**Background**

We supply a large maker of learning toys, which sells our products under its own name and reopens the price every year. It wants a table-top story robot: a friendly robot head with a touchscreen for a face, for children from three years. It plays stories and video, takes voice messages and serves for karaoke. It sells in the lower middle of the market, so cost matters a great deal.

**Goals**

- Hold 32 GB of content, and play for 3.5 hours on one charge at an average draw of 3.5 W.
- Face the child: with eyes 400 mm in front of the screen and 300 mm above the table, the view is within 20° of square.
- Stay on all its feet when a finger presses square on the screen with 3 N, anywhere.
- Stand on a 15° slope in any direction.
- Let a child carry it in one hand: 18 mm of finger room over a width of 60 mm, and a 90 N pull without damage.
- Offer wake and six everyday functions without the screen, each at 4 N or less.
- Show by light, from the front and both sides, that it is active.
- Hear the child, and notice one who sits too near.

**Constraints**

- 50,000 a year.
- At most 290 mm wide, 170 mm deep and 250 mm high; under 1 kg.
- The agreed 7-inch display, 164 × 97 × 2.6 mm with a lit area of 154 × 86 mm, and touch glass of the same outline.
- A 5 V, 2 A supply with a micro-USB B plug; microSD cards; 3.5 mm plugs for headphones and a hand microphone.
- Two colours without paint; the accent colour changes between orders.
- Dry rooms. Dust and crumbs must stay out from behind the screen window.
- EN 71-1 and EN IEC 62115.
- A service desk can change the battery with an ordinary screwdriver.

---

## What the child does to it

Three loads shape the robot: a finger on the screen, a hand that lifts it, and a plug or card pushed in. The finger is the hardest to satisfy, because the product is light and its screen is high.

I place the head's centre 90 mm above the table and lean it back 15°. The glass centre is then 99 mm up. The child's line of sight rises at atan((300 − 99)/400) = 27°, so the view is 12° off square. An upright screen would be 27° off and fail. Leaning the full 27° would carry the handle another 26 mm back for no need.

## Fitting a rectangle into a ball

The panel's corners set the head's size. I use a flattened ball, 226 mm across and 142 mm deep, and sink the window 37.5 mm in front of the middle plane. At their nearest corners the touch glass then clears the wall by 1.8 mm and the display by 1.3 mm.

| Choice | Taken | Rejected, and why |
|---|---|---|
| Screen position | Sunk in a flared recess | 20 mm nearer the face: at the same depth the head grows to more than 310 mm across, over the 290 mm limit |
| Shell seam | Parallel to the screen | Left and right halves: the seam crosses the window, and the panel hangs on two pieces |
| Rear feet | On two heels behind the base | Under the ball itself: lifts at 2.1 N. Ballast: over 1 kg |
| Handle | Half moulded with each shell | Separate handle: a joint at each root, in the path of every lift |
| Keys | Seven caps on one strip | Loose caps: 350,000 small pieces a year to place |

## Keeping it on its feet

The mass is estimated at 840 g, or 8.2 N, with its centre 86.5 mm up and 3.5 mm in front of the head's centre.

At foot height the ball ends 28 mm behind the centre. With feet even there, a press on the screen's top edge has a net lever of 123 mm against 8.2 N × 31.5 mm, and lifts the front at 2.1 N. Ballast to reach 3 N would weigh about 0.19 kg even over the front feet, which makes 1.03 kg.

Two hollow heels therefore put the rear feet 56 mm back. The same press now needs 8.2 × 59.5 / 116 = 4.2 N. The heels end inside the head's depth, so they add nothing to the carton.

The front feet are 31 mm forward. The robot tips forward at atan(27.5/86.5) = 17.6°, its weakest direction.

## Shells and handle

Both shells are 2.2 mm ABS. The handle is a hollow oval, 23 × 13.6 mm at its top, and thickens toward the roots. Taken as a beam 200 mm long with fixed ends, 90 N gives 90 × 200/8 = 2,250 N·mm. If the front half carries all of it (section modulus about 156 mm³), the stress is 14 MPa, about a third of what ABS bears. This leaves out the notches at the roots, where the crotch has a radius of only 0.8 mm outside.

The inside of the handle is 23 mm above the crown in the middle and 20 mm at 30 mm to either side.

Two pointed pins, 20 mm long, line up the shells before the 1.5 mm lip meets. Four 2.9 mm screws close the head and four 2.2 mm screws the handle. The head screws also pass through lugs of the crown and base, so they hold three pieces each.

Crown and base are separate mouldings in the accent colour. A new colour needs new granulate and no new tool.

## Seven keys and a slide

Each cap hangs on two arms, 1.8 × 1.1 mm, from a common spine. It travels 0.45 mm: 0.2 mm of play and 0.25 mm in a 2.6 N tactile switch, which is also the stop. The shortest arms, at the ends of the row, add about 0.5 N. The heaviest key needs about 3.1 N.

The power slide is a bought switch with 2 mm of travel and its own detent. It carries only an enable signal. The knob's 12 mm flange can't pass the 9 mm opening.

## Lit ears

The widest points of the robot meet the floor and furniture first, so they are soft: milky silicone domes, 89 mm across, each lit by a lamp board. A pod's neck is stretched over an ABS carrier, and its flange lies behind a rib of the shells. One carrier serves both sides. A bulkhead behind each pod keeps the case shut when the pod is folded in.

## Screen stack, card and sound

Three identical foam frames sit before, between and behind the touch glass and display. Each is squeezed from 1 to 0.7 mm. A frame with four screws clamps the stack and carries the main board, so the shell needs no board posts behind the panel.

The card socket sits on a tab of the main board and meets a slot in the right flank. The slot ends 0.4 mm from the socket, less than a card's thickness, so a card can't slip between them.

The screen fills the front, so the 50 mm speaker fires backward through 90 holes of 2 mm, with cloth behind them. A camera sits in the nose and a microphone in a silicone boot at the lower left.

## Energy

A 3.7 V, 4 Ah pouch cell holds 14.8 Wh. At 3.5 W that is 4.2 h, so 3.5 h needs 83 % of it to be usable. The cell lies in the wedge of the base, away from the processor and backlight.

Charging at 1 A while playing takes up to 4.2 + 3.5 W plus about 0.6 W of loss, inside the supply's 10 W. Inlet and cell each have a 3 A fuse.

## Making 50,000 a year

| Pieces | Material | Process | What it asks of the shape |
|---|---|---|---|
| Front and rear shell | ABS | Injection moulding | Draw square to the seam; one slide each, for the card slot and for the heels' soles |
| Base, crown | ABS | Injection moulding | One slide each, for the lug holes |
| Key strip, ear carrier, display frame, cell tray and retainer, speaker clamp, knob, nose window | ABS | Injection moulding | Straight pull, no slides |
| Ear pod, microphone boot | Silicone | Compression moulding | A split ring round the pod's neck; the pod then strips off its core |
| Gaskets, cell pad | Foam | Die cutting | Flat outlines |
| Speaker cloth | Polyester fabric | Die cutting | Plain disc |
| Four kinds of board | FR4 | Etched, placed, reflowed; parts with pins soldered after | Panel rails |

Display, touch glass, camera, core module, speaker, cell, switches, sockets, feet and 40 tapping screws in two diameters are bought.

## Leads, assembly and service

Two ribbons run round the frame's lower edge to the main board. All other leads are plugged, and those that must not be swapped differ in their number of ways. The speaker lead has slack, so the rear shell can be set aside.

The front shell lies face down and takes nose, camera, microphone, screen stack, frame and main board. The ears follow, then the crown with its keys. The base comes with cell and port board fitted. The cell is plugged in last, the rear shell closes the case, and the feet are pushed in.

To change the cell, the service desk removes the rear shell, base, port board and retainer: 14 screws.

## Check against the brief

| Target | Verdict |
|---|---|
| 290 × 170 × 250 mm | Met: 259 wide, under 150 deep, 226 high |
| Under 1 kg | Met by estimate, 840 g; to be weighed |
| View within 20° | Met, 12° at the centre and just under 20° at the lower corners |
| 3 N press | Met by estimate, 4.2 N at the top edge |
| 15° slope | Met by estimate, 17.6° forward |
| Finger room 18 mm | Met, 20 mm at the ends of the grip |
| 90 N lift | Not fully shown: 14 MPa at the handle's top, but the notch stress at the roots is still to be worked out; then to be tested with the screwed halves |
| Keys at 4 N | Met by calculation, 3.1 N |
| 3.5 h of play | To be tested |
| 32 GB of content | Missed without a card, as the system software takes part of the core module's 32 GB. This stays open: each robot needs a microSD card supplied with it or a core module with more storage, and neither is in the model yet |
| Display, supply, cards, plugs | Met; the USB socket's mouth lies 0.7 mm behind the wall's face, so the plug's full seating is to be tested |
| Light from front and sides | Met in layout, as the pods stand 16 mm outside the head; brightness to be tested |
| Hearing, too-near warning | To be tested |
| Colours without paint | Met |
| Dust behind the window | To be tested |
| EN 71-1, EN IEC 62115 | To be tested, above all the pull on the soft pods |
| Battery change | Met with ordinary cross-head drivers in two sizes: size 0 for the 2.2 mm screws, with a 3 mm blade in the handle's 4.8 mm wells, and size 1 for the 2.9 mm screws, with a blade of up to 5 mm in the head's 6.1 mm wells. 14 screws is slow |
| Cost | Not costed; parts, tools and assembly time must be priced before release |
| 50,000 a year | Capacity not shown; mould cavities and cycle times are to be worked out, first for the 100,000 pods |

I accept some weak spots. Sound leaves at the back. The forward tilt has under 3° in hand. Several screws sit in wells or close to a wall and need a slim driver. One point I don't accept: the roots of bosses and small ribs keep sharp corners. They need radii before the tools are cut, and drop tests should look there first.

design.py (build123d, millimetres) builds the pieces and their assembly, and ends with product, the parts list, where each made piece names the folder of its shop programs. Its other words: bodies: what moves as one, the first standing still; joins: how the copies of a body hold; joints: a tree, each at 0 in the pose drawn; holds_by: the pair that keeps a setting, or hand, or load; followers: pushed along until they touch; cables: drawn only; order: each copy with the way it comes from, and how far; show: about six seconds of the product at work; limbs: a latch, tab or flap that bends as part of its piece; yearly: how many are made in a year; spec: the ratings, loads, sizes and flows of such a product. Part 1 of 2:

FILE: design.py
"""Children's touchscreen story robot: a round head with a carry handle and lit ear pods, leaning back on a wedge base."""

import math
from functools import cache

from build123d import *


# Sizes are in the head's frame: x to the right, y back from the shell seam, z up from the screen's centre.

# Stance
LEAN = 15
CENTRE_HEIGHT = 90
FOOT_PROUD = 1.5

# Moulding
WALL = 2.2  # shells and base
PLATE = 1.8  # hidden mouldings
RIB = 1.2
DRAFT = 0.5
FIT = 0.3  # play round what lies in a pocket
LEAD_IN = 0.6
GATE_FLAT = 0.4
WALL_FILLET, PLATE_FILLET, RIB_FILLET = WALL / 2, PLATE / 2, RIB / 2  # inside corners

# Head
HEAD_R = 113
HEAD_HALF_DEPTH = 71
HEAD_Z = 2
CROWN_SEAM = 88
BASE_SEAM = -72.5
SEAM_PLAY = 0.2  # the rear shell slides home over the base's rim
LIP_HEIGHT = 1.5  # stepped lip of the shell seam
LIP_OUT, LIP_TIP, LIP_IN, REBATE = 1.15, 1.55, 2.1, 1.0  # depths under the skin; the lip tapers to lead in
PILOT_X, PILOT_Z, PILOT_W, PILOT_WEB, PILOT_BORE = 80, 62, 4.8, 1, 5.2  # two pins line up the shells before anything else meets
PILOT_REACH, PILOT_POINT = 20, 5  # beyond the seam

# Handle
HANDLE_Z = 29
HANDLE_R = 104.5
HANDLE_HALF_DEPTH = 11.5
HANDLE_HALF_TOP, HANDLE_HALF_ROOT = 6.8, 11
HANDLE_SWEEP, HANDLE_STEP = 96, 16
ROOT_BLEND = 0.8  # the crotch's radius is kept down to the pods
CROTCH_R = 0.6  # inside, the walls of head and handle end in a round land

# Screen recess
WINDOW_W, WINDOW_H, WINDOW_CORNER = 155, 87, 2
WINDOW_Y = -37.5
RECESS_DEPTH = 36
BROW_SLOPE, CHIN_SLOPE, CHEEK_SLOPE = 28, 33, 60
RECESS_BLEND = 2.5
LAND = 2.8  # flat behind the window for the gasket

# Face
EYE_X, EYE_Z, EYE_D, EYE_DIMPLE_D, EYE_SINK = 51, 66, 19.5, 25.5, 1.3
NOSE_Z, NOSE_D, NOSE_DISH_R, NOSE_DISH_SINK = 63, 8.5, 26, 1.2
MIC_X, MIC_Z, MIC_HOLE, MIC_DISH_R, MIC_DISH_SINK = -59, -66, 1.6, 5, 0.5

# Openings on the right flank, placed by their angle under the horizontal
CARD_ANGLE, CARD_Y, CARD_MOUTH, CARD_DISH = 28, -13, (13, 2.6), (15, 4.4)
CARD_SLOT, CARD_THROAT = (11.6, 1.3), 1.4  # the mouth narrows to a throat that guides the card
CARD_LAND, CARD_GAP = (17, 4), 0.4  # the throat ends nearer to the socket than a card is thick
THUMB_ANGLE, THUMB_Y, THUMB_DISH = 37, -15, (7, 6)
VENT_ANGLE, VENT_Y, VENT_DISH, VENT_PITCH, VENT_D, VENT_NUB = 48, -13, (11, 3.4), 8, 1.6, (2, 1.4)
DISH_SINK, DISH_FLARE = 0.7, 55

# Crown and keys
CROWN_TOP = 103.5
CROWN_ACROSS_R, CROWN_FORE_R = 190, 76
CROWN_WALL = 2
CROWN_LIP_REACH = 54
KEY_COUNT, KEY_D, KEY_PROUD, KEY_EDGE = 7, 9.5, 1.7, 1.2
KEY_ARC_R, KEY_ARC_Y, KEY_STEP = 105, 72, 8.7
KEY_HOLE = 10.3
KEY_STRIP_Z = 85  # underside of arms and spine
KEY_ARM_W, KEY_ARM_T, KEY_ARM_PITCH = 1.8, 1.1, 5
KEY_SPINE_Y, KEY_SPINE_W, KEY_SPINE_L, KEY_SPINE_T = -4.5, 7, 102, 1.5
KEY_STEM_D, KEY_PLAY, KEY_COLLAR_H = 2.2, 0.2, 4.2
KEY_BRIM_D, KEY_SLEEVE_BORE, KEY_SLEEVE_GAP = 12.4, 10.7, 0.3  # the sleeve guides a cap and stops its brim
KEY_SCREW_PITCH, KEY_POST_X, KEY_POST_Y = 39, 24, -20

# Ears
EAR_X, EAR_Z = 110, 5
POD_R, POD_HALF = 44.7, 19.3
POD_WALL, POD_GAP = 2, 0.4
POD_NECK_R, POD_FLANGE_R, POD_FLANGE_T, POD_PLAY, POD_STRETCH = 31, 34, 2.2, 0.2, 0.6
EAR_RIB_X, EAR_RIB_T, EAR_RIB_H = 95, 1.4, 80
EAR_WING, EAR_WING_ANGLE = 18, 28  # each end of the rib runs out to the wall and shuts the case behind the pod
EAR_STOP_PITCH, EAR_STOP_PLAY, EAR_STOP_FRONT, EAR_STOP_REAR = 16, 0.15, (-27, 5), (24, 10)  # y of the tip, and depth
CARRIER_R, CARRIER_SPIGOT_H = 34.5, 7
CARRIER_LUG_X, CARRIER_LUG_Y, CARRIER_LUG_PITCH, CARRIER_LUG_W = 87.5, -22, 40, 8
CARRIER_WIRE_D = 8
LAMP_BOARD_D, LAMP_SCREW_PITCH, LAMP_RISE = 36, 26, 7.5
LAMP_PADS_AT, LAMP_PAD_PITCH, LAMP_PAD_HOLE = (-13, 0), 3.6, 0.6

# Base
BASE_BLEND = 15
BASE_LIP_REACH = 52
JOINT_LIP_H = 2  # locating lips of base and crown

# Heels and feet: the rear feet stand far enough back to take a press on the screen
HEEL_X, HEEL_Y, HEEL_HALF_W, HEEL_L, HEEL_H = 46, 30, 13, 59, 22
FRONT_FOOT, REAR_FOOT = (42, -31), (HEEL_X, 56)  # on the floor
FOOT_D, FOOT_TIP_D, FOOT_H, FOOT_EDGE, FOOT_PLAY = 10, 9, 2.2, 0.7, 0.2
FOOT_NECK_D, FOOT_BARB_D, FOOT_BARB_TIP_D, FOOT_BARB_H = 5.5, 8, 4, 3.5

# Tapping screws: thread, head diameter, head height, pilot, clearance hole and boss
BIG = dict(d=2.9, head=5.5, high=2.4, pilot=2.3, clear=3.2, boss=5.8)
SMALL = dict(d=2.2, head=4.2, high=1.8, pilot=1.75, clear=2.4, boss=4.4)

# Shell screws; the four in the head also pass through lugs of the crown and the base
CROWN_SCREW, BASE_SCREW, BASE_FRONT_SCREW = (62, 80), (74, -64), (40, -65)
LUG_Y, LUG_T, LUG_W = -9, 2, 9
HANDLE_SCREW_ANGLES = (-64, -22, 22, 64)
WELL_FLOOR, WELL_WALL, WELL_PLAY = 1.8, 1.3, 0.6

# Display stack, from the window back
GASKET_T, GASKET_SQUEEZE, GASKET_WEB = 1, 0.3, 3.2  # one before the touch glass, one between it and the display, one behind
PANEL_W, PANEL_H = 164, 97  # 7-inch 1024 x 600 panel, its touch glass and the frame
TOUCH_T, TOUCH_CORNER, LCD_T = 1.4, 8, 2.6
NEST_PLAY, NEST_RIB_W, NEST_RISE, NEST_LEAD = 0.2, 4, 3.6, 1.5  # ribs that locate panels and frame; they rise above the frame's seat
NEST_TOP_X, NEST_BOTTOM_X, NEST_SIDE_Z = (8, 58), (36, 58), 32
FRAME_CORNER, FRAME_SCREW_PITCH, FRAME_LUG_D = 5, (132, 112), 9
FRAME_WINDOW, FRAME_WINDOW_PITCH, FRAME_RIB_W, FRAME_RIB_H = (27, 26), (34, 36), 1.5, 3.5
ANTENNA_AT, ANTENNA = (-34, 68), (36, 9, 0.3)

# Camera and microphone
NOSE_SEAT_Y, NOSE_SEAT_D, NOSE_FLANGE, NOSE_BORE = -54, 11.5, 1.1, 5.8
CAMERA_Y, CAMERA_BOARD, CAMERA_SCREW_PITCH = -47, (26, 12, 1), 20
CAMERA_HOLDER, CAMERA_HOLDER_H, CAMERA_BARREL_D, CAMERA_H = 8.5, 5, 5.5, 10
MIC_SEAT_Y, MIC_SOCKET_D, MIC_CHAMBER_D = -37, 6.4, 4
MIC_D, MIC_H, MIC_PAD_PITCH = 4, 1.5, 1.7
BOOT_H, BOOT_FACE, BOOT_HOLE, BOOT_SQUEEZE = 2.8, 0.8, 2.6, 0.4

# Speaker behind the grille
SPEAKER_SEAT_Y = 61
SPEAKER_D, SPEAKER_H, SPEAKER_RIM, SPEAKER_RIM_T = 50, 21, 3.2, 1.5
SPEAKER_TRAY, SPEAKER_FLOOR_D, SPEAKER_MAGNET_D = 10, 37, 28
CLOTH_T, SPEAKER_GASKET_T, SPEAKER_SQUEEZE = 0.5, 2, 0.65
CLAMP_SCREW_R, CLAMP_COLLAR_H = 30.5, 2.2
GRILLE_D, GRILLE_PITCH, GRILLE_RINGS = 2, 4, 5

# Cell in the base
CELL_L, CELL_W, CELL_T, CELL_TAPE = 92, 60, 6, 4  # pouch cell 606090
CELL_Y, CELL_Z, CELL_PLAY, CELL_SWELL = -4, -77.6, 0.5, 0.8
PAD_SIZE, PAD_CORNER, PAD_T = (86, 56), 3, 1
TRAY_WALL, TRAY_CORNER, TRAY_PLAY, TRAY_EAR_W = 1.5, 2.7, 0.2, 12
CRADLE_RIB_PITCH, CRADLE_WALL_H = 24, 4
RETAINER_SCREW_PITCH, RETAINER_STRAP, RETAINER_COVER = 108, 24, (64, 52)

# Port strip low on the back
STRIP_W, STRIP_H, STRIP_Y, STRIP_Z, STRIP_WALL, STRIP_FLARE = 64, 12, 49, -60, 1.6, 4
PORT_PLAY = 0.5  # round all that passes through the strip's wall, and behind it
POWER_X, RESET_X, JACK_X, USB_X = -21, -11.5, (-1.5, 12), 25
JACK_BODY, JACK_NOSE_D, JACK_NOSE_L, JACK_BORE = (12, 12.2, 5), 6, 1.8, 3.6  # SJ1-3524N pattern, for a 3.5 mm plug
JACK_TAGS, JACK_TAG_HOLE = {"S": (0, 4.5), "R": (-5, 9.5), "T": (5, 9.5), "TN": (2.5, 9.5)}, 1.5  # sleeve, ring, tip, and the switch that a plug lifts off the tip
JACK_PEGS, JACK_PEG_HOLE = [(-5, 2), (5, 2), (-5, 4.5), (5, 4.5), (0, 9.5)], 1.2
USB_SHELL, USB_OVERHANG = (7.5, 5.6, 2.6), 1.4  # micro-USB B
USB_LEGS, USB_LEG_HOLE = [(-3.6, -3), (3.6, -3)], 1.1
POWER_BODY, POWER_LEVER, POWER_TRAVEL = (8.6, 4.5, 4.4), (2, 7, 1.5), 2
POWER_PINS, POWER_PIN_HOLE, POWER_LEGS, POWER_LEG_HOLE = (-2, 0, 2), 0.9, (-4.1, 4.1), 1.5
POWER_SET_BACK = 3.3
KNOB_W, KNOB_H, KNOB_L, KNOB_GAP, KNOB_GRIP = 6, 3.8, 13, 0.2, 0.08  # the knob ends just proud of the skin
KNOB_FLANGE, KNOB_RIB_H, KNOB_RIB_PITCH = (12, 5.6, 1.1), 0.6, 1.8  # the flange keeps it behind the wall
RESET_HOLE, RESET_RISE = 1.5, 0.8

# Boards
MAIN_T, MAIN_SIZE, MAIN_CENTRE = 1.2, (120, 70), (-18, -11)  # the centre as seen from the back
MAIN_SCREW_PITCH, BOARD_CORNER = (110, 60), 2
CARD_TAB_R, CARD_TAB_W, CARD_OVERHANG, CARD_SOCKET = 106.9, 19, 0.7, (13.9, 14.5, 1.8)
CARD, CARD_RISE, CARD_PROUD = (11, 15, 1), 1, 2.4  # microSD; latched, it ends just under the hollow in the shell
CORE_AT, CORE_W, CORE_T, CORE_CAN_W, CORE_CAN_H = (-14, -6), 38, 1, 34, 2.2
COAX_AT, COAX_W, COAX_D, COAX_H = (-15, 18.5), 2.6, 2, 1.25  # U.FL
KEY_BOARD_T, KEY_BOARD_W, KEY_BOARD_BACK, KEY_BOARD_MARGIN = 1.6, 106, 11, 7
PORT_T, PORT_SIZE, PORT_SCREW_PITCH, PORT_SCREW_Y, PORT_GUSSET = 1.6, (66, 37), 58, 33.5, 7.5
PORT_PEG_Y, PORT_PEG_D, PORT_PEG_HOLE, PORT_PEG_POST, PORT_PEG_H = 40, 1.9, 2, 3, 3
LAMP_T = 1.2
TACT_W, TACT_H, TACT_BODY_H, TACT_BUTTON_D, TACT_SPAN, TACT_ROWS, TACT_TRAVEL = 6, 5, 3.5, 3.5, 9, 4.5, 0.25

# Connectors: pitch, length beyond the outer pins, width, height
PH = dict(pitch=2, ends=5.95, wide=5, high=6.6)  # JST PH
GH = dict(pitch=1.25, ends=4.5, wide=4.25, high=4.05)  # JST GH
FFC = dict(pitch=0.5, ends=4.6, wide=5.6, high=2)  # Hirose FH12
SOCKET_WALL, SOCKET_FLOOR, PLUG_PROUD, PLUG_GRIP = 0.6, 1.2, 2.5, 0.06
MAIN_SOCKETS = {"power": (33, -31), "speaker": (35, -12), "left lamp": (36, 5), "microphone": (21, -40), "ports": (-56, -39),
                "keys": (-52, 19), "camera": (-63.5, 19), "right lamp": (-71, 5), "display": (-14, -41), "touch": (8, -41)}
PORT_SOCKETS = {"cell": (8, 16.5), "power": (23, 16.5), "ports": (-16, 17)}
KEY_SOCKET = (18, 6)

# Places that follow from the sizes
HEAD = Pos(0, 0, CENTRE_HEIGHT) * Rot(-LEAN, 0, 0)
SOLE = HEAD.inverse() * Pos(0, 0, FOOT_PROUD)
BACK, FORE, UP, DOWN = (0, 1, 0), (0, -1, 0), (0, 0, 1), (0, 0, -1)
ON, UNDER = (Align.CENTER, Align.CENTER, Align.MIN), (Align.CENTER, Align.CENTER, Align.MAX)
SIDES = (-1, 1)
GASKET_Y = WINDOW_Y + WALL - GASKET_SQUEEZE
TOUCH_Y = GASKET_Y + GASKET_T
LCD_Y = TOUCH_Y + TOUCH_T + GASKET_T - GASKET_SQUEEZE
FRAME_Y = LCD_Y + LCD_T + GASKET_T - GASKET_SQUEEZE
MAIN_Y = CARD_Y - CARD_RISE - MAIN_T
SPEAKER_Y = SPEAKER_SEAT_Y - CLOTH_T - SPEAKER_GASKET_T + SPEAKER_SQUEEZE
CLAMP_Y = SPEAKER_Y - SPEAKER_RIM_T
CARRIER_X = EAR_RIB_X - EAR_RIB_T / 2 - POD_PLAY - POD_FLANGE_T
RETAINER_Z = CELL_Z + CELL_T + CELL_SWELL
TRAY_Z = CELL_Z - PAD_T - PLATE
TRAY_SIZE = tuple(size + 2 * (CELL_PLAY + TRAY_WALL) for size in (CELL_L, CELL_W))
CRADLE_FRONT = CELL_Y - TRAY_SIZE[1] / 2 - 2 * TRAY_PLAY
KEY_BOARD_TOP = KEY_STRIP_Z - KEY_COLLAR_H
PORT_TOP = STRIP_Z - JACK_BODY[2] / 2
PORT_EDGE = STRIP_Y - STRIP_WALL - PORT_PLAY
FRONT_FEET, REAR_FEET = ([(s * x, y) for s in SIDES] for x, y in (FRONT_FOOT, REAR_FOOT))
FOOT_NECK_H = FOOT_PROUD + WALL - FOOT_H
PILOTS = [(s * PILOT_X, PILOT_Z) for s in SIDES]
KEYS = [(KEY_ARC_R * math.sin(a), KEY_ARC_Y - KEY_ARC_R * math.cos(a)) for a in (math.radians(KEY_STEP * (k - KEY_COUNT // 2)) for k in range(KEY_COUNT))]
KEY_SCREWS = [(k * KEY_SCREW_PITCH, KEY_SPINE_Y) for k in (-1, 0, 1)]
KEY_POSTS = [(s * KEY_POST_X, KEY_POST_Y) for s in SIDES]
MAIN_SCREWS = [(MAIN_CENTRE[0] + i * MAIN_SCREW_PITCH[0] / 2, MAIN_CENTRE[1] + j * MAIN_SCREW_PITCH[1] / 2) for i in SIDES for j in SIDES]
PORT_SCREWS = [(s * PORT_SCREW_PITCH / 2, PORT_SCREW_Y) for s in SIDES]
PORT_PEGS = [(x, PORT_PEG_Y) for x, y in PORT_SCREWS]
PORT_PROP = (sum(JACK_X) / 2, PORT_SCREW_Y)
LAMP_SCREWS = [(0, s * LAMP_SCREW_PITCH / 2) for s in SIDES]
HEAD_SCREWS = [(s * x, z) for x, z in (CROWN_SCREW, BASE_SCREW) for s in SIDES]
HANDLE_SCREWS = [(HANDLE_R * math.sin(math.radians(a)), HANDLE_Z + HANDLE_R * math.cos(math.radians(a))) for a in HANDLE_SCREW_ANGLES]
FRAME_SCREWS = [(i * FRAME_SCREW_PITCH[0] / 2, j * FRAME_SCREW_PITCH[1] / 2) for i in SIDES for j in SIDES]
CLAMP_SCREWS = [(CLAMP_SCREW_R * math.sin(math.radians(a)), CLAMP_SCREW_R * math.cos(math.radians(a))) for a in (0, 120, 240)]


def facing(x, y, z, way):
    """A place whose z axis points that way; facing the back, its x runs to the left and its y up."""
    return Location(Plane((x, y, z), x_dir=(-1, 0, 0) if way == BACK else (1, 0, 0), z_dir=way))


def across(y):
    """The plane parallel to the screen at y, with x to the right, y up and its normal forward."""
    return Plane.XZ.offset(-y)


# Seats: where a screw enters its boss, with z toward the screw's head
HEAD_SEATS = [facing(x, LUG_Y - LUG_T / 2, z, BACK) for x, z in HEAD_SCREWS]
HANDLE_SEATS = [facing(x, 0, z, BACK) for x, z in HANDLE_SCREWS]
BASE_SEATS = [facing(s * BASE_FRONT_SCREW[0], CRADLE_FRONT - LUG_T, BASE_FRONT_SCREW[1], BACK) for s in SIDES]
FRAME_SEATS = [facing(x, FRAME_Y, z, BACK) for x, z in FRAME_SCREWS]
CAMERA_SEATS = [facing(s * CAMERA_SCREW_PITCH / 2, CAMERA_Y, NOSE_Z, BACK) for s in SIDES]
CARRIER_SEATS = [facing(i * CARRIER_LUG_X, CARRIER_LUG_Y, EAR_Z + j * CARRIER_LUG_PITCH / 2, BACK) for i in SIDES for j in SIDES]
MAIN_SEATS = [facing(-u, MAIN_Y, v, BACK) for u, v in MAIN_SCREWS]
CLAMP_SEATS = [facing(x, CLAMP_Y, HEAD_Z + z, FORE) for x, z in CLAMP_SCREWS]
KEY_SEATS = [facing(x, y, KEY_STRIP_Z + KEY_SPINE_T, DOWN) for x, y in KEY_SCREWS]
KEY_POST_SEATS = [facing(x, y, KEY_BOARD_TOP, DOWN) for x, y in KEY_POSTS]
PORT_SEATS = [Pos(x, y, PORT_TOP - PORT_T) for x, y in PORT_SCREWS]
RETAINER_SEATS = [Pos(s * RETAINER_SCREW_PITCH / 2, CELL_Y, RETAINER_Z - PLATE) for s in SIDES]

# Sub-assemblies
EARS = [Location(Plane((s * EAR_X, 0, EAR_Z), x_dir=FORE, z_dir=(s, 0, 0))) for s in SIDES]
CARRIERS = [ear * Pos(0, 0, CARRIER_X - EAR_X) for ear in EARS]
MAIN = facing(0, MAIN_Y, 0, BACK)
CARD_TAB = Pos(0, HEAD_Z) * Rot(0, 0, 90 + CARD_ANGLE) * Pos(0, CARD_TAB_R)
CARD_AT = CARD_TAB * Pos(0, CARD_OVERHANG)
CARD_WAY = Plane(MAIN * CARD_AT * Pos(0, CARD_GAP, MAIN_T + CARD_RISE) * Rot(-90, 0, 0))  # z along the card's way out, y forward
CELL = Pos(0, CELL_Y, CELL_Z)
SPEAKER = facing(0, SPEAKER_Y, HEAD_Z, BACK)
MIC = facing(MIC_X, MIC_SEAT_Y, MIC_Z, FORE)
JACKS_ON_PORT = [Pos(x, PORT_EDGE) * Rot(0, 0, 180) for x in JACK_X]
USB_ON_PORT = Pos(USB_X, PORT_EDGE + USB_OVERHANG)
POWER_ON_PORT = Pos(POWER_X, PORT_EDGE - POWER_SET_BACK)


# The skin


def spheroid(r, half):
    """A flattened ball about z, with its seam on +x."""
    with BuildPart() as ball:
        with BuildSketch(Plane.XZ):
            with BuildLine():
                Bezier((0, -half), (2 * r, -half), (2 * r, half), (0, half), weights=(3, 1, 1, 3))  # half an ellipse
                Line((0, -half), (0, half))
            make_face()
        revolve(axis=Axis.Z)
    return ball.part


@cache
def head(depth=0):
    """The ball of the head, at this depth under its skin."""
    return Plane((0, 0, HEAD_Z), x_dir=DOWN, z_dir=BACK) * spheroid(HEAD_R - depth, HEAD_HALF_DEPTH - depth)


@cache
def hull(depth=0):
    """The head with its handle, which thickens toward the roots."""
    with BuildPart() as body:
        for angle in range(-HANDLE_SWEEP, HANDLE_SWEEP + 1, HANDLE_STEP):
            sin, cos = math.sin(math.radians(angle)), math.cos(math.radians(angle))
            with BuildSketch(Plane((HANDLE_R * sin, 0, HANDLE_Z + HANDLE_R * cos), x_dir=BACK, z_dir=(cos, 0, -sin))):
                Ellipse(HANDLE_HALF_DEPTH - depth, HANDLE_HALF_ROOT - (HANDLE_HALF_ROOT - HANDLE_HALF_TOP) * cos - depth)
        loft()
        add(head(depth))
    return body.part


@cache
def recess(depth=0):
    """The funnel in front of the window; with a depth, it reaches that far into the wall."""
    slopes = [math.radians(a) for a in (CHEEK_SLOPE, BROW_SLOPE, CHIN_SLOPE)]
    mouth = [RECESS_DEPTH * math.tan(a) + depth / math.cos(a) for a in slopes]
    with BuildPart() as funnel:
        for y, (cheek, brow, chin) in ((WINDOW_Y + depth, [LAND * depth / WALL] * 3), (WINDOW_Y - RECESS_DEPTH, mouth)):
            with BuildSketch(across(y)):
                with Locations((0, (brow - chin) / 2)):
                    RectangleRounded(WINDOW_W + 2 * cheek, WINDOW_H + brow + chin, WINDOW_CORNER + depth)
        loft()
    return funnel.part


@cache
def ear_pockets(turn=180):
    """The room that the two pods take out of the shells, revolved from this angle."""
    r, half = POD_R + POD_GAP, POD_HALF + POD_GAP
    with BuildPart() as pocket:
        with BuildSketch(Plane.XZ):
            with BuildLine():
                Bezier((0, -half), (r, -half), (r, 0), weights=(1, 1, 2))  # a quarter of an ellipse
                Polyline((r, 0), (r, 2 * POD_HALF), (0, 2 * POD_HALF), (0, -half))
            make_face()
            with Locations((0, EAR_RIB_X + EAR_RIB_T - EAR_X)):
                Rectangle(2 * POD_R, 4 * POD_HALF, align=Align.MIN, mode=Mode.INTERSECT)
        revolve(axis=Axis.Z)
    return Part() + [ear * Rot(0, 0, turn) * pocket.part for ear in EARS]


def handle_roots(body):
    """The edges along which the handle runs into the head."""
    handle, ball = body.faces().sort_by(SortBy.AREA)[-2:]
    return [edge for edge in ball.edges() if edge in handle.edges()]


def skin(turn=180):
    """Head and handle, blended at the roots, with the pockets of the pods."""
    with BuildPart() as body:
        add(hull())
        add(ear_pockets(turn), mode=Mode.SUBTRACT)
        fillet(handle_roots(body), ROOT_BLEND)
    return body.part


def interior(side):
    """The room in head and handle, less the bulkheads of one shell, which have rounded roots; it ends inside the pockets of the pods."""
    with BuildPart() as room:
        add(hull(WALL))
        with Locations([ear * Pos(0, 0, -POD_HALF / 2) for ear in EARS]):
            Cylinder(POD_FLANGE_R, 2 * POD_HALF, align=ON, mode=Mode.SUBTRACT)
        fillet(handle_roots(room), CROTCH_R)
        walls = room.edges()
        add(ear_ribs(side), mode=Mode.SUBTRACT)
        roots = room.faces().sort_by(SortBy.AREA)[-1].edges().filter_by(lambda edge: edge not in walls and side * edge.center().Y > 0)
        fillet(roots.filter_by_position(Axis.Z, BASE_SEAM, EAR_Z + EAR_RIB_H / 4), RIB_FILLET)
    return room.part


def recess_rim(body):
    """The edges along which the recess breaks through the ball of the head."""
    ball = body.faces().sort_by(SortBy.AREA)[-1]
    return [edge for edge in ball.edges() if edge.center().Y < WINDOW_Y and abs(edge.center().Z) < NOSE_Z]


@cache
def end_openings():
    """What the crown and the base take the place of."""
    with BuildPart() as ends:
        add(head(-1))
        with Locations((0, 0, BASE_SEAM)):
            Box(3 * HEAD_R, 3 * HEAD_R, CROWN_SEAM - BASE_SEAM, align=ON, mode=Mode.SUBTRACT)
    return ends.part


@cache
def seam_outline(depth):
    """The section of head and handle at the shell seam, at this depth under the skin."""
    return section(hull(depth), Plane.XZ, mode=Mode.PRIVATE)


def seam_lip():
    """The front shell's lip, whose outer face tapers toward its tip; it follows the round land in each crotch."""
    root, tip = seam_outline(LIP_OUT).face(), Pos(0, LIP_HEIGHT, 0) * seam_outline(LIP_TIP).face()
    inner = seam_outline(LIP_IN).face()
    crotches = inner.inner_wires()[0].vertices().sort_by(Axis.Z)[:2]
    with BuildPart() as lip:
        loft([Face(root.outer_wire()), Face(tip.outer_wire())], ruled=True)
        loft([Face(root.inner_wires()[0]), Face(tip.inner_wires()[0])], ruled=True, mode=Mode.SUBTRACT)
        extrude(inner.fillet_2d(CROTCH_R - WALL + LIP_IN, crotches), 2 * LIP_HEIGHT, dir=BACK, both=True, mode=Mode.SUBTRACT)
    return lip.part


def on_face(x, z):
    """The plane that touches the face at x, z."""
    y = -HEAD_HALF_DEPTH * math.sqrt(1 - (x**2 + (z - HEAD_Z) ** 2) / HEAD_R**2)
    return Plane((x, y, z), z_dir=(x / HEAD_R**2, y / HEAD_HALF_DEPTH**2, (z - HEAD_Z) / HEAD_R**2))


def on_flank(angle, y):
    """The plane that touches the right flank there, with x along the seam."""
    r, sin, cos = HEAD_R * math.sqrt(1 - (y / HEAD_HALF_DEPTH) ** 2), math.sin(math.radians(angle)), math.cos(math.radians(angle))
    return Plane((r * cos, y, HEAD_Z - r * sin), x_dir=(sin, 0, cos), z_dir=(r * cos / HEAD_R**2, y / HEAD_HALF_DEPTH**2, -r * sin / HEAD_R**2))


def on_crown(x, y):
    """The plane that touches the crown over x, y."""
    fore = math.sqrt(CROWN_FORE_R**2 - y**2)
    ring = CROWN_ACROSS_R - CROWN_FORE_R + fore
    rise = math.sqrt(ring**2 - x**2)
    return Plane((x, y, CROWN_TOP - CROWN_ACROSS_R + rise), z_dir=(fore * x / ring, y, fore * rise / ring))


def head_section(z, depth):
    """Half width and half depth of the head at height z, at this depth under its skin."""
    share = math.sqrt(1 - ((z - HEAD_Z) / (HEAD_R - depth)) ** 2)
    return (HEAD_R - depth) * share, (HEAD_HALF_DEPTH - depth) * share


@cache
def dome(depth=0):
    """The crown's shallow dome, running out into the head."""
    with BuildPart() as cap:
        with BuildSketch(Plane.YZ):
            with Locations((0, CROWN_TOP - CROWN_FORE_R)):
                Ellipse(CROWN_FORE_R - depth, CROWN_FORE_R - depth)
                Rectangle(3 * CROWN_FORE_R, 2 * CROWN_FORE_R, align=(Align.CENTER, Align.MAX), mode=Mode.SUBTRACT)
        revolve(axis=Axis((0, 0, CROWN_TOP - CROWN_ACROSS_R), BACK), revolution_arc=60)
    return cap.part.rotate(Axis((0, 0, CROWN_TOP - CROWN_ACROSS_R), BACK), -30)


@cache
def bowl(depth=0):
    """The head with its sole cut flat and blended."""
    with BuildPart() as solid:
        add(head(depth))
        split(bisect_by=Plane(SOLE).offset(depth))
        fillet(solid.faces().filter_by(GeomType.PLANE).edges(), BASE_BLEND - depth)
    return solid.part


@cache
def heels(depth=0):
    """The two heels low on the back, at this depth under their skin; each lies on the base's seam and ends in a level sole."""
    with BuildPart() as heel:
        add(Plane((0, 0, 0), x_dir=DOWN, z_dir=(1, 0, 0)) * spheroid(HEEL_L - depth, HEEL_HALF_W - depth))
        scale(by=(1, 1, (HEEL_H - depth) / (HEEL_L - depth)), about=(0, 0, 0))
    with BuildPart() as pair:
        with Locations([(s * HEEL_X, HEEL_Y, BASE_SEAM) for s in SIDES]):
            add(heel.part)
        split(bisect_by=Plane.XZ.offset(-HEEL_Y - 1), keep=Keep.BOTTOM)
        split(bisect_by=Plane(Pos(0, HEAD_HALF_DEPTH, BASE_SEAM + depth) * Rot(DRAFT if depth else 0, 0, 0)))
        split(bisect_by=Plane(SOLE).offset(depth))
    return pair.part


# Features that several mouldings share


def flare(length, angle=DRAFT):
    return length * math.tan(math.radians(angle))


def boss(screw, length):
    """A drafted boss under z = 0, cored for a tapping screw, with a lead-in."""
    pilot, outer, lead = screw["pilot"] / 2, screw["boss"] / 2, 0.3
    with BuildPart() as post:
        with BuildSketch(Plane.XZ):
            Polygon((pilot + lead, 0), (pilot, -lead), (pilot - flare(length), -length), (outer + flare(length), -length), (outer, 0), align=None)
        revolve(axis=Axis.Z)
    return post.part


def well(screw, depth):
    """The sunk way to a screw's head, from the seat on z = 0 outward, at this depth in its wall."""
    r, length = (screw["head"] + WELL_PLAY) / 2 + depth, HEAD_HALF_DEPTH
    with BuildPart() as way:
        with Locations((0, 0, WELL_FLOOR * (1 - depth / WELL_WALL))):
            Cone(r, r + flare(length), length, align=ON)
    return way.part


def dish(size, sink=DISH_SINK):
    """A shallow oblong hollow under z = 0, with soft sides."""
    with BuildPart() as hollow:
        for z, grow in ((-sink, 0), (2 * sink, 2 * flare(3 * sink, DISH_FLARE))):
            with BuildSketch(Plane.XY.offset(z)):
                RectangleRounded(size[0] + grow, size[1] + grow, 0.4 * (size[1] + grow))
        loft()
    return hollow.part


def lug(length):
    """A drafted tongue with its chamfered end about the origin; it runs to -z, and its hole along y."""
    with BuildPart() as tongue:
        with BuildSketch(Plane.XY.offset(-length)):
            Rectangle(LUG_W + 2 * flare(length), LUG_T + 2 * flare(length))
        extrude(amount=length + LUG_W / 2, taper=DRAFT)
        chamfer(tongue.edges().group_by(Axis.Z)[-1].sort_by(SortBy.LENGTH)[:2], LUG_W / 4)
        Cylinder(BIG["clear"] / 2, 2 * LUG_T, rotation=(90, 0, 0), mode=Mode.SUBTRACT)
    return tongue.part


def ear_ribs(side):
    """The two notched bulkheads of one shell, which run in the necks of the pods; they reach past the seam, where the shell is cut."""
    rise = flare(EAR_WING, EAR_WING_ANGLE)
    with BuildPart() as ribs:
        for y in (-side * WALL, side * POD_R):
            half = EAR_RIB_T / 2 + flare(side * y)
            mitre = flare(half, 45 - EAR_WING_ANGLE / 2)
            upper = [(half, -mitre), (EAR_WING + half, rise - mitre), (EAR_WING - half, rise + mitre), (-half, mitre)]
            with BuildSketch(across(y)):
                with Locations((EAR_RIB_X, EAR_Z)):
                    Polygon(*((x, z + EAR_RIB_H / 2) for x, z in upper), *((x, -z - EAR_RIB_H / 2) for x, z in upper[::-1]), align=None)
        loft()
        mirror(about=Plane.YZ)
        with Locations((0, 0, EAR_Z)):
            Cylinder(POD_NECK_R + 0.1, 2 * HEAD_R, rotation=(0, 90, 0), mode=Mode.SUBTRACT)
    return ribs.part


def guide_rib(wide, length, lead):
    """A drafted rib under z = 0 whose guiding edge lies on x = 0 and leads in over its tip."""
    with BuildPart() as rib:
        for z, back in ((0, lead), (-1.5 * lead, 0), (-length, -flare(length))):
            with BuildSketch(Plane.XY.offset(z)):
                with Locations((back, 0)):
                    Rectangle(wide - back + flare(-z), RIB + 2 * flare(-z), align=(Align.MIN, Align.CENTER))
        loft(ruled=True)
    return rib.part


def ear_stops(y, depth):
    """Ribs from y to the wall of one shell, which back the ear carriers against a knock."""
    edge, way = CARRIER_X - PLATE - EAR_STOP_PLAY, (0, -math.copysign(1, y), 0)
    with BuildPart() as stops:
        with Locations([Plane((i * edge, y, EAR_Z + j * EAR_STOP_PITCH / 2), x_dir=(-i, 0, 0), z_dir=way) for i in SIDES for j in SIDES]):
            add(guide_rib(depth, POD_NECK_R, 2 * LEAD_IN))
    return stops.part


def panel_nest():
    """Ribs round the window that take the bonded panels, and then the frame."""
    x, y, z = PANEL_W / 2 + NEST_PLAY, FRAME_Y + NEST_RISE, PANEL_H / 2 + NEST_PLAY
    places = [((s * at, y, z), UP) for at in NEST_TOP_X for s in SIDES] + [((s * at, y, -z), DOWN) for at in NEST_BOTTOM_X for s in SIDES]
    places += [((i * x, y, j * NEST_SIDE_Z), (i, 0, 0)) for i in SIDES for j in SIDES]
    with BuildPart() as nest:
        with Locations([Plane(at, x_dir=out, z_dir=BACK) for at, out in places]):
            add(guide_rib(NEST_RIB_W, 26, NEST_LEAD))
    return nest.part


def pilot_pin():
    """A pointed pin of cross section; z = 0 lies on the shell seam."""
    root, shoulder = -HEAD_HALF_DEPTH / 2, PILOT_REACH - PILOT_POINT
    with BuildPart() as pin:
        for turn in (0, 90):
            for z, wide in ((root, PILOT_W - 2 * flare(root)), (shoulder, PILOT_W - 2 * flare(shoulder)), (PILOT_REACH, 2 * PILOT_WEB)):
                with BuildSketch(Plane.XY.offset(z)):
                    Rectangle(wide, PILOT_WEB + 2 * flare(PILOT_REACH - z), rotation=turn)
            loft(ruled=True)
    return pin.part


def card_slot():
    """The way of the memory card: a flared mouth and a narrow throat, in line with the socket."""
    with BuildPart() as slot:
        for z, size in ((-WALL, CARD_SLOT), (CARD_THROAT, CARD_SLOT), (CARD_THROAT + 1, CARD_MOUTH), (3 * WALL, CARD_MOUTH)):
            with BuildSketch(CARD_WAY.offset(z)):
                RectangleRounded(size[0] + 2 * flare(z), size[1] + 2 * flare(z), size[1] / 4)
        loft(ruled=True)
    return slot.part


def foot_seats(feet):
    """A pocket for each foot's pad and a hole for its neck, both flared to draw from the leaning mould and to lead the barb in."""
    pad, neck = FOOT_D / 2 + FOOT_PLAY, FOOT_NECK_D / 2
    with BuildPart() as seats:
        with Locations([SOLE * Pos(x, y, FOOT_H - FOOT_PROUD) for x, y in feet]):
            Cone(pad + flare(FOOT_H, LEAN + 5), pad, FOOT_H, align=UNDER)
            Cone(neck + flare(FOOT_NECK_H, LEAN + 2), neck - flare(FIT, LEAN + 2), FOOT_NECK_H + FIT, align=ON)
    return seats.part


@cache
def port_strip(depth=0):
    """The recess for the sockets, at this depth in its wall."""
    with BuildPart() as strip:
        with BuildSketch(across(STRIP_Y - depth)):
            with Locations((0, STRIP_Z)):
                RectangleRounded(STRIP_W + 2 * depth, STRIP_H + 2 * depth, 4 + depth)
        extrude(amount=STRIP_Y - HEAD_HALF_DEPTH, taper=-STRIP_FLARE)
    return strip.part


# Mouldings


def make_front_shell():
    with BuildPart() as room:
        add(interior(-1))
        add(recess(WALL), mode=Mode.SUBTRACT)
        fillet(recess_rim(room), WALL_FILLET)
    with BuildPart() as inside:
        with Locations(HEAD_SEATS + FRAME_SEATS + BASE_SEATS):
            add(boss(BIG, 30))
        with Locations(HANDLE_SEATS + CAMERA_SEATS + CARRIER_SEATS):
            add(boss(SMALL, 24))
        add(ear_stops(*EAR_STOP_FRONT))
        add(panel_nest())
        with Locations([facing(x, 0, z, BACK) for x, z in PILOTS]):
            add(pilot_pin())
        with BuildSketch(CARD_WAY):
            with Locations((0, -CARD_LAND[1] / 2)):
                Rectangle(CARD_LAND[0], 2 * CARD_LAND[1], align=(Align.CENTER, Align.MIN))
        extrude(amount=2 * WALL)
        with Locations(facing(0, NOSE_SEAT_Y, NOSE_Z, FORE)):
            Cone(NOSE_SEAT_D / 2, NOSE_SEAT_D / 2 + flare(10), 10, align=ON)
        with Locations(MIC * Pos(0, 0, -BOOT_H)):
            Cone(MIC_SOCKET_D / 2 + RIB, MIC_SOCKET_D / 2 + RIB + flare(14), 14, align=ON)
            Cone(MIC_CHAMBER_D / 2, MIC_CHAMBER_D / 2 - flare(14), 14, align=ON, mode=Mode.SUBTRACT)
            Cylinder(MIC_SOCKET_D / 2, BOOT_H, align=ON, mode=Mode.SUBTRACT)
        add(hull(WALL / 2), mode=Mode.INTERSECT)
        add(recess(WALL / 2), mode=Mode.SUBTRACT)
    with BuildPart() as eye:
        with BuildSketch(Plane.XZ):
            with BuildLine():
                TangentArc((0, -0.1), (EYE_D / 2, -EYE_SINK), tangent=(1, 0))
                Polyline((EYE_D / 2, -EYE_SINK), (EYE_DIMPLE_D / 2 + 1, -0.3), (EYE_DIMPLE_D / 2 + 1, 1), (0, 1), (0, -0.1))
            make_face()
        revolve(axis=Axis.Z)
    with BuildPart() as shell:
        add(skin())
        add(recess(), mode=Mode.SUBTRACT)
        fillet(recess_rim(shell), RECESS_BLEND)
        add(room.part, mode=Mode.SUBTRACT)
        split(bisect_by=Plane.XZ)
        add(seam_lip())
        add(ear_pockets(), mode=Mode.SUBTRACT)
        add(end_openings(), mode=Mode.SUBTRACT)
        add(inside.part)
        with BuildSketch(across(WINDOW_Y)):
            RectangleRounded(WINDOW_W, WINDOW_H, WINDOW_CORNER)
        extrude(amount=-2 * WALL, mode=Mode.SUBTRACT)
        with Locations([on_face(s * EYE_X, EYE_Z) for s in SIDES]):
            add(eye.part, mode=Mode.SUBTRACT)
        for x, z, hole, radius, sink in ((0, NOSE_Z, NOSE_D, NOSE_DISH_R, NOSE_DISH_SINK), (MIC_X, MIC_Z, MIC_HOLE, MIC_DISH_R, MIC_DISH_SINK)):
            with Locations(on_face(x, z).offset(radius - sink)):
                Sphere(radius, rotation=(90, 0, 90), mode=Mode.SUBTRACT)
            with Locations(facing(*on_face(x, z).origin, BACK) * Pos(0, 0, -6)):
                Cone(hole / 2 - flare(6), hole / 2 + flare(10), 16, align=ON, mode=Mode.SUBTRACT)
        for angle, y, size in ((CARD_ANGLE, CARD_Y, CARD_DISH), (THUMB_ANGLE, THUMB_Y, THUMB_DISH)):
            with Locations(on_flank(angle, y)):
                add(dish(size), mode=Mode.SUBTRACT)
        add(card_slot(), mode=Mode.SUBTRACT)
        split(bisect_by=Plane(Pos(-head_section(BASE_SEAM, 0)[0], 0, BASE_SEAM) * Rot(0, CARD_ANGLE, 0)).offset(GATE_FLAT))  # where the gate is cut off
    return shell.part.rotate(Axis.Y, -CARD_ANGLE, transform=True)  # as it lies in its mould, with the card's way along x


def rear_wells(depth):
    with BuildPart() as wells:
        with Locations([seat * Pos(0, 0, LUG_T) for seat in HEAD_SEATS]):
            add(well(BIG, depth))
        with Locations(HANDLE_SEATS):
            add(well(SMALL, depth))
    return wells.part


def make_rear_shell():
    with BuildPart() as inside:
        add(rear_wells(WELL_WALL))
        add(ear_stops(*EAR_STOP_REAR))
        with Locations([facing(x, 0, z, FORE) for x, z in PILOTS]):
            add(boss(dict(pilot=PILOT_BORE, boss=PILOT_BORE + 2 * RIB), HEAD_HALF_DEPTH / 2))
        add(port_strip(STRIP_WALL))
        with Locations(CLAMP_SEATS):
            add(boss(SMALL, 13))
        with Locations(facing(0, SPEAKER_SEAT_Y, HEAD_Z, BACK)):
            seat = SPEAKER_D / 2 - SPEAKER_RIM / 2
            Cone(seat + RIB / 2, seat + RIB / 2 + flare(12), 12, align=ON)
            Cone(seat - RIB / 2, seat - RIB / 2 - flare(12), 12, align=ON, mode=Mode.SUBTRACT)
        add(hull(WALL / 2), mode=Mode.INTERSECT)
    with BuildPart() as shell:
        add(skin(0))
        add(heels())
        add(interior(1), mode=Mode.SUBTRACT)
        add(heels(WALL), mode=Mode.SUBTRACT)
        add(foot_seats(REAR_FEET), mode=Mode.SUBTRACT)
        split(bisect_by=Plane.XZ, keep=Keep.BOTTOM)
        extrude(seam_outline(REBATE) - seam_outline(LIP_IN + FIT), LIP_HEIGHT + SEAM_PLAY, dir=BACK, mode=Mode.SUBTRACT)
        add(end_openings(), mode=Mode.SUBTRACT)
        split(bisect_by=Plane.XY.offset(BASE_SEAM + SEAM_PLAY))
        add(inside.part)
        add(rear_wells(0), mode=Mode.SUBTRACT)
        add(port_strip(), mode=Mode.SUBTRACT)
        with BuildSketch(Plane.XZ):
            with Locations(HEAD_SCREWS):
                Circle(BIG["clear"] / 2)
            with Locations(HANDLE_SCREWS):
                Circle(SMALL["clear"] / 2)
        extrude(amount=-LUG_Y, both=True, mode=Mode.SUBTRACT)
        with BuildSketch(across(SPEAKER_SEAT_Y)):  # grille
            with Locations((0, HEAD_Z)):
                for ring in range(1, GRILLE_RINGS + 1):
                    with PolarLocations(ring * GRILLE_PITCH, 6 * ring, start_angle=30 / ring - 90):
                        Circle(GRILLE_D / 2)
        extrude(amount=-12, mode=Mode.SUBTRACT)
        with BuildSketch(across(STRIP_Y)):  # ports
            with Locations([(x, STRIP_Z) for x in JACK_X]):
                Circle(JACK_NOSE_D / 2 + PORT_PLAY)
            with Locations((RESET_X, PORT_TOP + RESET_RISE)):
                Circle(RESET_HOLE / 2)
            with Locations((USB_X, PORT_TOP + USB_SHELL[2] / 2)):
                RectangleRounded(USB_SHELL[0] + 2 * PORT_PLAY, USB_SHELL[2] + 2 * PORT_PLAY, 1)
            with Locations((POWER_X, PORT_TOP + POWER_BODY[2] / 2)):
                RectangleRounded(KNOB_W + POWER_TRAVEL + 2 * PORT_PLAY, KNOB_H + 2 * PORT_PLAY, 1)
        extrude(amount=2 * STRIP_WALL, mode=Mode.SUBTRACT)
        wall = [face for face in shell.faces().filter_by(Plane.XZ) if abs(face.center().Y - STRIP_Y + STRIP_WALL) < 0.01][0]
        chamfer([edge for hole in wall.inner_wires() if hole.length > 4 * RESET_HOLE for edge in hole.edges()], LEAD_IN)
    return shell.part


def joint_lip(seam, way, reach):
    """Front and rear lips that stand from a seam inside the shells, each on a foot that runs back into its wall."""
    wide, deep = (size - FIT for size in head_section(seam, WALL))
    with BuildPart() as lips:
        with BuildSketch(Plane.XY.offset(seam)):
            Ellipse(wide + 2 * WALL, deep + 2 * WALL)
        extrude(amount=-way * 2 * WALL)
        with BuildSketch(Plane.XY.offset(seam)):
            Ellipse(wide, deep)
        extrude(amount=way * JOINT_LIP_H)
        for rise, grow in ((-3 * WALL, -flare(3 * WALL, 1)), (3 * WALL, flare(3 * WALL, 1))):
            with BuildSketch(Plane.XY.offset(seam + way * rise)):
                Ellipse(wide - RIB + grow, deep - RIB + grow)
        loft(mode=Mode.SUBTRACT)
        with BuildSketch(Plane.XY.offset(seam - way * 3 * WALL)):
            Rectangle(2 * reach, 3 * HEAD_HALF_DEPTH)
        extrude(amount=way * 6 * WALL, taper=3, mode=Mode.INTERSECT)
    return lips.part


def make_crown():
    with BuildPart() as inside:
        add(joint_lip(CROWN_SEAM, -1, CROWN_LIP_REACH))
        with Locations(KEY_SEATS + KEY_POST_SEATS):
            add(boss(SMALL, 22))
        with Locations([(x, y, KEY_STRIP_Z + KEY_ARM_T + KEY_SLEEVE_GAP) for x, y in KEYS]):
            Cone(KEY_SLEEVE_BORE / 2 + RIB, KEY_SLEEVE_BORE / 2 + RIB + flare(16), 16, align=ON)
            Cone(KEY_SLEEVE_BORE / 2, KEY_SLEEVE_BORE / 2 - flare(16), 16, align=ON, mode=Mode.SUBTRACT)
        with Locations([facing(s * CROWN_SCREW[0], LUG_Y, CROWN_SCREW[1], DOWN) for s in SIDES]):
            add(lug(16))
        add(dome(CROWN_WALL / 2), mode=Mode.INTERSECT)
        add(head(WALL / 2), mode=Mode.INTERSECT)
    with BuildPart() as crown:
        add(dome())
        add(head(), mode=Mode.INTERSECT)
        split(bisect_by=Plane.XY.offset(CROWN_SEAM))
        add(dome(CROWN_WALL), mode=Mode.SUBTRACT)
        add(inside.part)
        with BuildSketch(Plane.XY.offset(CROWN_SEAM)):
            with Locations(KEYS):
                Circle(KEY_HOLE / 2)
        extrude(amount=CROWN_TOP - CROWN_SEAM, mode=Mode.SUBTRACT)
    return crown.part


def key_cap(x, y, depth):
    """A key cap whose top follows the crown, at this depth under its skin."""
    r, height = KEY_D / 2 - depth, CROWN_TOP - KEY_STRIP_Z
    with BuildPart() as cap:
        with Locations((x, y, KEY_STRIP_Z)):
            Cone(r + flare(height / 2), r - flare(height / 2), height, align=ON)
        split(bisect_by=on_crown(x, y).offset(KEY_PROUD - depth), keep=Keep.BOTTOM)
        if not depth:
            fillet(cap.faces().sort_by(Axis.Z)[-1].edges(), KEY_EDGE)
    return cap.part


def make_key_strip():
    stem_z = KEY_BOARD_TOP + TACT_H + KEY_PLAY  # each key bottoms on its switch
    with BuildPart() as strip:
        with Locations((0, KEY_SPINE_Y, KEY_STRIP_Z)):
            Box(KEY_SPINE_L, KEY_SPINE_W, KEY_SPINE_T, align=ON)
        for x, y in KEYS:
            with Locations([(x + s * KEY_ARM_PITCH / 2, (y + KEY_SPINE_Y) / 2, KEY_STRIP_Z) for s in SIDES]):
                Box(KEY_ARM_W, KEY_SPINE_Y - y, KEY_ARM_T, align=ON)
            with Locations((x, y, KEY_STRIP_Z)):
                Cylinder(KEY_BRIM_D / 2, KEY_ARM_T, align=ON)
            add(key_cap(x, y, 0))
            add(key_cap(x, y, RIB), mode=Mode.SUBTRACT)
            with Locations((x, y, stem_z)):
                stem = on_crown(x, y).origin.Z + KEY_PROUD - RIB / 2 - stem_z
                Cone(KEY_STEM_D / 2 - flare(stem), KEY_STEM_D / 2, stem, align=ON)
        with Locations([(x, y, KEY_STRIP_Z) for x, y in KEY_SCREWS]):
            Cone(SMALL["boss"] / 2 + FIT, SMALL["boss"] / 2 + FIT + flare(KEY_COLLAR_H, 1), KEY_COLLAR_H, align=UNDER)
            Cone(SMALL["clear"] / 2 + flare(2 * KEY_COLLAR_H), SMALL["clear"] / 2, 2 * KEY_COLLAR_H, mode=Mode.SUBTRACT)
    return strip.part

def make_base():
    bay = [size + 2 * TRAY_PLAY for size in TRAY_SIZE]
    with BuildPart() as inside:
        with BuildSketch(Plane.XY.offset(TRAY_Z + CRADLE_WALL_H)):
            with Locations((0, CELL_Y)):
                Rectangle(bay[0] + 2 * RIB, bay[1] + 2 * RIB)
        extrude(amount=-26, taper=-DRAFT)
        with BuildSketch(Plane.XY.offset(TRAY_Z + CRADLE_WALL_H)):
            with Locations((0, CELL_Y)):
                Rectangle(*bay)
        extrude(amount=-26, taper=DRAFT, mode=Mode.SUBTRACT)
        with BuildSketch(Plane.XY.offset(TRAY_Z)):
            with Locations((0, CELL_Y)), GridLocations(CRADLE_RIB_PITCH, 0, 4, 1):
                Rectangle(RIB, bay[1] + RIB / 2)
        extrude(amount=-21, taper=-DRAFT)
        with Locations(RETAINER_SEATS + PORT_SEATS):
            add(boss(SMALL, 24))
        with Locations((*PORT_PROP, PORT_TOP - PORT_T)):  # backs the port board between the jacks
            add(boss(SMALL, 24))
        with BuildSketch(Plane.XY.offset(PORT_TOP - PORT_T)):  # gussets that take the push of a plug
            with Locations([(x, y + SMALL["boss"] / 2 - 0.6) for x, y in (*PORT_SCREWS, PORT_PROP)]):
                Rectangle(RIB, PORT_GUSSET, align=(Align.CENTER, Align.MIN))
        extrude(amount=-24, taper=-DRAFT)
        with Locations([(x, y, PORT_TOP - PORT_T) for x, y in PORT_PEGS]):  # pegs that locate the port board
            Cone(PORT_PEG_POST / 2 + flare(24), PORT_PEG_POST / 2, 24, align=UNDER)
            Cylinder(PORT_PEG_D / 2, PORT_PEG_H, align=ON)
        chamfer(inside.edges().group_by(Axis.Z)[-1], LEAD_IN / 2)
        with Locations([(s * BASE_SCREW[0], LUG_Y, BASE_SCREW[1]) for s in SIDES] + [(s * BASE_FRONT_SCREW[0], CRADLE_FRONT - LUG_T / 2, BASE_FRONT_SCREW[1]) for s in SIDES]):
            add(lug(26))
        add(joint_lip(BASE_SEAM, 1, BASE_LIP_REACH))
        add(bowl(WALL / 2), mode=Mode.INTERSECT)
    with BuildPart() as base:
        add(bowl())
        add(bowl(WALL), mode=Mode.SUBTRACT)
        split(bisect_by=Plane.XY.offset(BASE_SEAM), keep=Keep.BOTTOM)
        add(inside.part)
        add(foot_seats(FRONT_FEET), mode=Mode.SUBTRACT)
        vent = on_flank(VENT_ANGLE, VENT_Y)
        with Locations(vent):
            add(dish(VENT_DISH), mode=Mode.SUBTRACT)
        with Locations(Location(vent) * Pos(0, 0, -DISH_SINK / 2) * Rot(180, 0, 0)):  # the nub between the two holes
            add(dish(VENT_NUB, 0.6 * DISH_SINK))
        with Locations([vent.from_local_coords((s * VENT_PITCH / 2, 0, -DISH_SINK)) for s in SIDES]):
            Cylinder(VENT_D / 2, 3 * WALL, mode=Mode.SUBTRACT)
    return base.part


def make_ear_pod():
    with BuildPart() as pod:
        add(spheroid(POD_R, POD_HALF))
        with Locations((0, 0, CARRIER_X + POD_FLANGE_T - EAR_X)):  # neck and flange
            Cylinder(POD_NECK_R, POD_HALF / 2, align=ON)
            Cylinder(POD_FLANGE_R, POD_FLANGE_T, align=UNDER)
        chamfer(pod.edges().filter_by(GeomType.CIRCLE).filter_by(lambda edge: abs(edge.radius - POD_FLANGE_R) < 0.01).sort_by(Axis.Z)[-1], 2 * LEAD_IN)  # leads the ribs into the neck
        add(spheroid(POD_R - POD_WALL, POD_HALF - POD_WALL), mode=Mode.SUBTRACT)
        Cylinder(POD_NECK_R - POD_WALL, 2 * POD_HALF, align=UNDER, mode=Mode.SUBTRACT)
        chamfer(pod.faces().sort_by(Axis.Z)[0].inner_wires()[0].edges(), PLATE_FILLET)  # clears the root of the carrier's spigot
    return pod.part


def make_ear_carrier():
    bore, reach = POD_NECK_R - POD_WALL + POD_STRETCH, CARRIER_X - CARRIER_LUG_X
    with BuildPart() as carrier:
        Cylinder(CARRIER_R, PLATE, align=UNDER)
        chamfer(carrier.edges().group_by(Axis.Z)[0], 0.5)
        Cone(bore, bore - flare(CARRIER_SPIGOT_H, 1), CARRIER_SPIGOT_H, align=ON)
        chamfer(carrier.edges().group_by(Axis.Z)[-1], POD_STRETCH)
        Cone(bore - PLATE, bore - PLATE + flare(CARRIER_SPIGOT_H, 1), CARRIER_SPIGOT_H, align=ON, mode=Mode.SUBTRACT)
        fillet(carrier.edges().filter_by(GeomType.CIRCLE).filter_by_position(Axis.Z, -FIT, FIT).sort_by(SortBy.RADIUS)[:2], PLATE_FILLET)  # both sides of the spigot's root
        with Locations([(x, y, LAMP_RISE) for x, y in LAMP_SCREWS]):
            add(boss(SMALL, LAMP_RISE))
        with BuildSketch(Plane.XY.offset(-PLATE)):
            with Locations((-CARRIER_LUG_Y - PLATE / 2, 0)), GridLocations(0, CARRIER_LUG_PITCH, 1, 2):
                Rectangle(PLATE + 2 * flare(reach - PLATE), CARRIER_LUG_W)
        extrude(amount=PLATE - reach - SMALL["head"] / 2 - 0.8, taper=DRAFT)
        with BuildSketch(Plane.YZ.offset(-CARRIER_LUG_Y)):
            with Locations((0, -reach - SMALL["head"] / 2)), GridLocations(CARRIER_LUG_PITCH, 0, 2, 1):
                SlotCenterToCenter(SMALL["head"], SMALL["clear"], rotation=90)
        extrude(amount=2 * PLATE, both=True, mode=Mode.SUBTRACT)
        with Locations(LAMP_PADS_AT):
            Cylinder(CARRIER_WIRE_D / 2, 2 * PLATE, mode=Mode.SUBTRACT)
    return carrier.part


def make_display_frame():  # seen from the back, z toward the viewer
    with BuildPart() as frame:
        with BuildSketch():
            RectangleRounded(PANEL_W, PANEL_H, FRAME_CORNER)
            with Locations((MAIN_CENTRE[0], 0)), GridLocations(*FRAME_WINDOW_PITCH, 3, 2):  # between the board's posts
                RectangleRounded(*FRAME_WINDOW, 4, mode=Mode.SUBTRACT)
            with Locations(((MAIN_SCREWS[-1][0] + PANEL_W / 2) / 2, 0)), GridLocations(*FRAME_WINDOW_PITCH, 1, 2):
                RectangleRounded(*FRAME_WINDOW, 4, mode=Mode.SUBTRACT)
            with Locations([(x, z - math.copysign(FRAME_LUG_D / 2, z)) for x, z in FRAME_SCREWS]):
                SlotCenterToCenter(FRAME_LUG_D, FRAME_LUG_D, rotation=90)
            with Locations((-ANTENNA_AT[0], ANTENNA_AT[1] + ANTENNA[1] / 2 + 1)):
                RectangleRounded(ANTENNA[0] + 4, 32, 3, align=(Align.CENTER, Align.MAX))
            with Locations(FRAME_SCREWS):
                Circle(BIG["clear"] / 2, mode=Mode.SUBTRACT)
        extrude(amount=PLATE)
        with BuildSketch(Plane.XY.offset(PLATE)):  # ribs along the frame, and across it through the posts
            with GridLocations(0, FRAME_WINDOW_PITCH[1], 1, 3):
                Rectangle(PANEL_W - 6, FRAME_RIB_W)
            with Locations((MAIN_CENTRE[0], 0)), GridLocations(MAIN_SCREW_PITCH[0], 0, 2, 1):
                Rectangle(FRAME_RIB_W, PANEL_H - 4)
            with Locations(MAIN_SCREWS):
                Circle((SMALL["pilot"] + SMALL["boss"]) / 4, mode=Mode.SUBTRACT)
        extrude(amount=FRAME_RIB_H, taper=1)
        with Locations([(u, v, MAIN_Y - FRAME_Y) for u, v in MAIN_SCREWS]):
            add(boss(SMALL, MAIN_Y - FRAME_Y - PLATE))
    return frame.part


def make_cell_tray():  # a flat bed and walls as high as the cell; its ears lie under the retainer's screws
    high = RETAINER_Z - TRAY_Z
    with BuildPart() as tray:
        with BuildSketch(Plane.XY.offset(high)):
            RectangleRounded(*TRAY_SIZE, TRAY_CORNER)
        extrude(amount=-high, taper=DRAFT)
        fillet(tray.edges().group_by(Axis.Z)[0], PLATE_FILLET + TRAY_WALL)
        with BuildSketch(Plane.XY.offset(high)):
            SlotCenterToCenter(RETAINER_SCREW_PITCH, TRAY_EAR_W)
            with GridLocations(RETAINER_SCREW_PITCH, 0, 2, 1):
                Circle(SMALL["clear"] / 2, mode=Mode.SUBTRACT)
        extrude(amount=-PLATE)
        ears = tray.edges().filter_by_position(Axis.Z, high - PLATE - FIT, high - PLATE + FIT)
        fillet(ears.filter_by(Axis.Y), PLATE_FILLET)  # under the ears
        with BuildSketch(Plane.XY.offset(high)):
            RectangleRounded(TRAY_SIZE[0] - 2 * TRAY_WALL, TRAY_SIZE[1] - 2 * TRAY_WALL, TRAY_CORNER - TRAY_WALL)
        extrude(amount=PLATE - high, taper=DRAFT, mode=Mode.SUBTRACT)
        fillet(tray.faces().filter_by(Plane.XY).sort_by(Axis.Z)[1].edges(), PLATE_FILLET)  # round the bed
        chamfer(tray.faces().sort_by(Axis.Z)[-1].inner_wires().sort_by(SortBy.LENGTH)[-1].edges(), LEAD_IN / 2)
    return tray.part


def make_power_knob():  # z along the switch's lever, y up
    with BuildPart() as knob:
        with BuildSketch():
            RectangleRounded(KNOB_W, KNOB_H, 1)
        extrude(amount=KNOB_L, taper=DRAFT)
        chamfer(knob.edges().group_by(Axis.Z)[-1], LEAD_IN / 2)
        with BuildSketch(Plane.XY.offset(KNOB_L)):  # ribs for the fingertip
            with GridLocations(KNOB_RIB_PITCH, 0, 3, 1):
                Rectangle(KNOB_RIB_PITCH / 2, KNOB_H - 2 * LEAD_IN)
        extrude(amount=KNOB_RIB_H, taper=15)
        with BuildSketch():
            with Locations((0, -KNOB_H / 2 - 0.1)):
                RectangleRounded(*KNOB_FLANGE[:2], 0.5, align=(Align.CENTER, Align.MIN))
        extrude(amount=KNOB_FLANGE[2])
        with BuildSketch():  # it grips the lever's flanks; the core runs on to keep the wall even
            Rectangle(POWER_LEVER[0] - KNOB_GRIP + flare(POWER_LEVER[1]), POWER_LEVER[2] + 2 * flare(POWER_LEVER[1]))
        extrude(amount=KNOB_L - PLATE, taper=DRAFT, mode=Mode.SUBTRACT)
        chamfer(knob.faces().sort_by(Axis.Z)[0].inner_wires()[0].edges(), LEAD_IN / 2)
    return knob.part
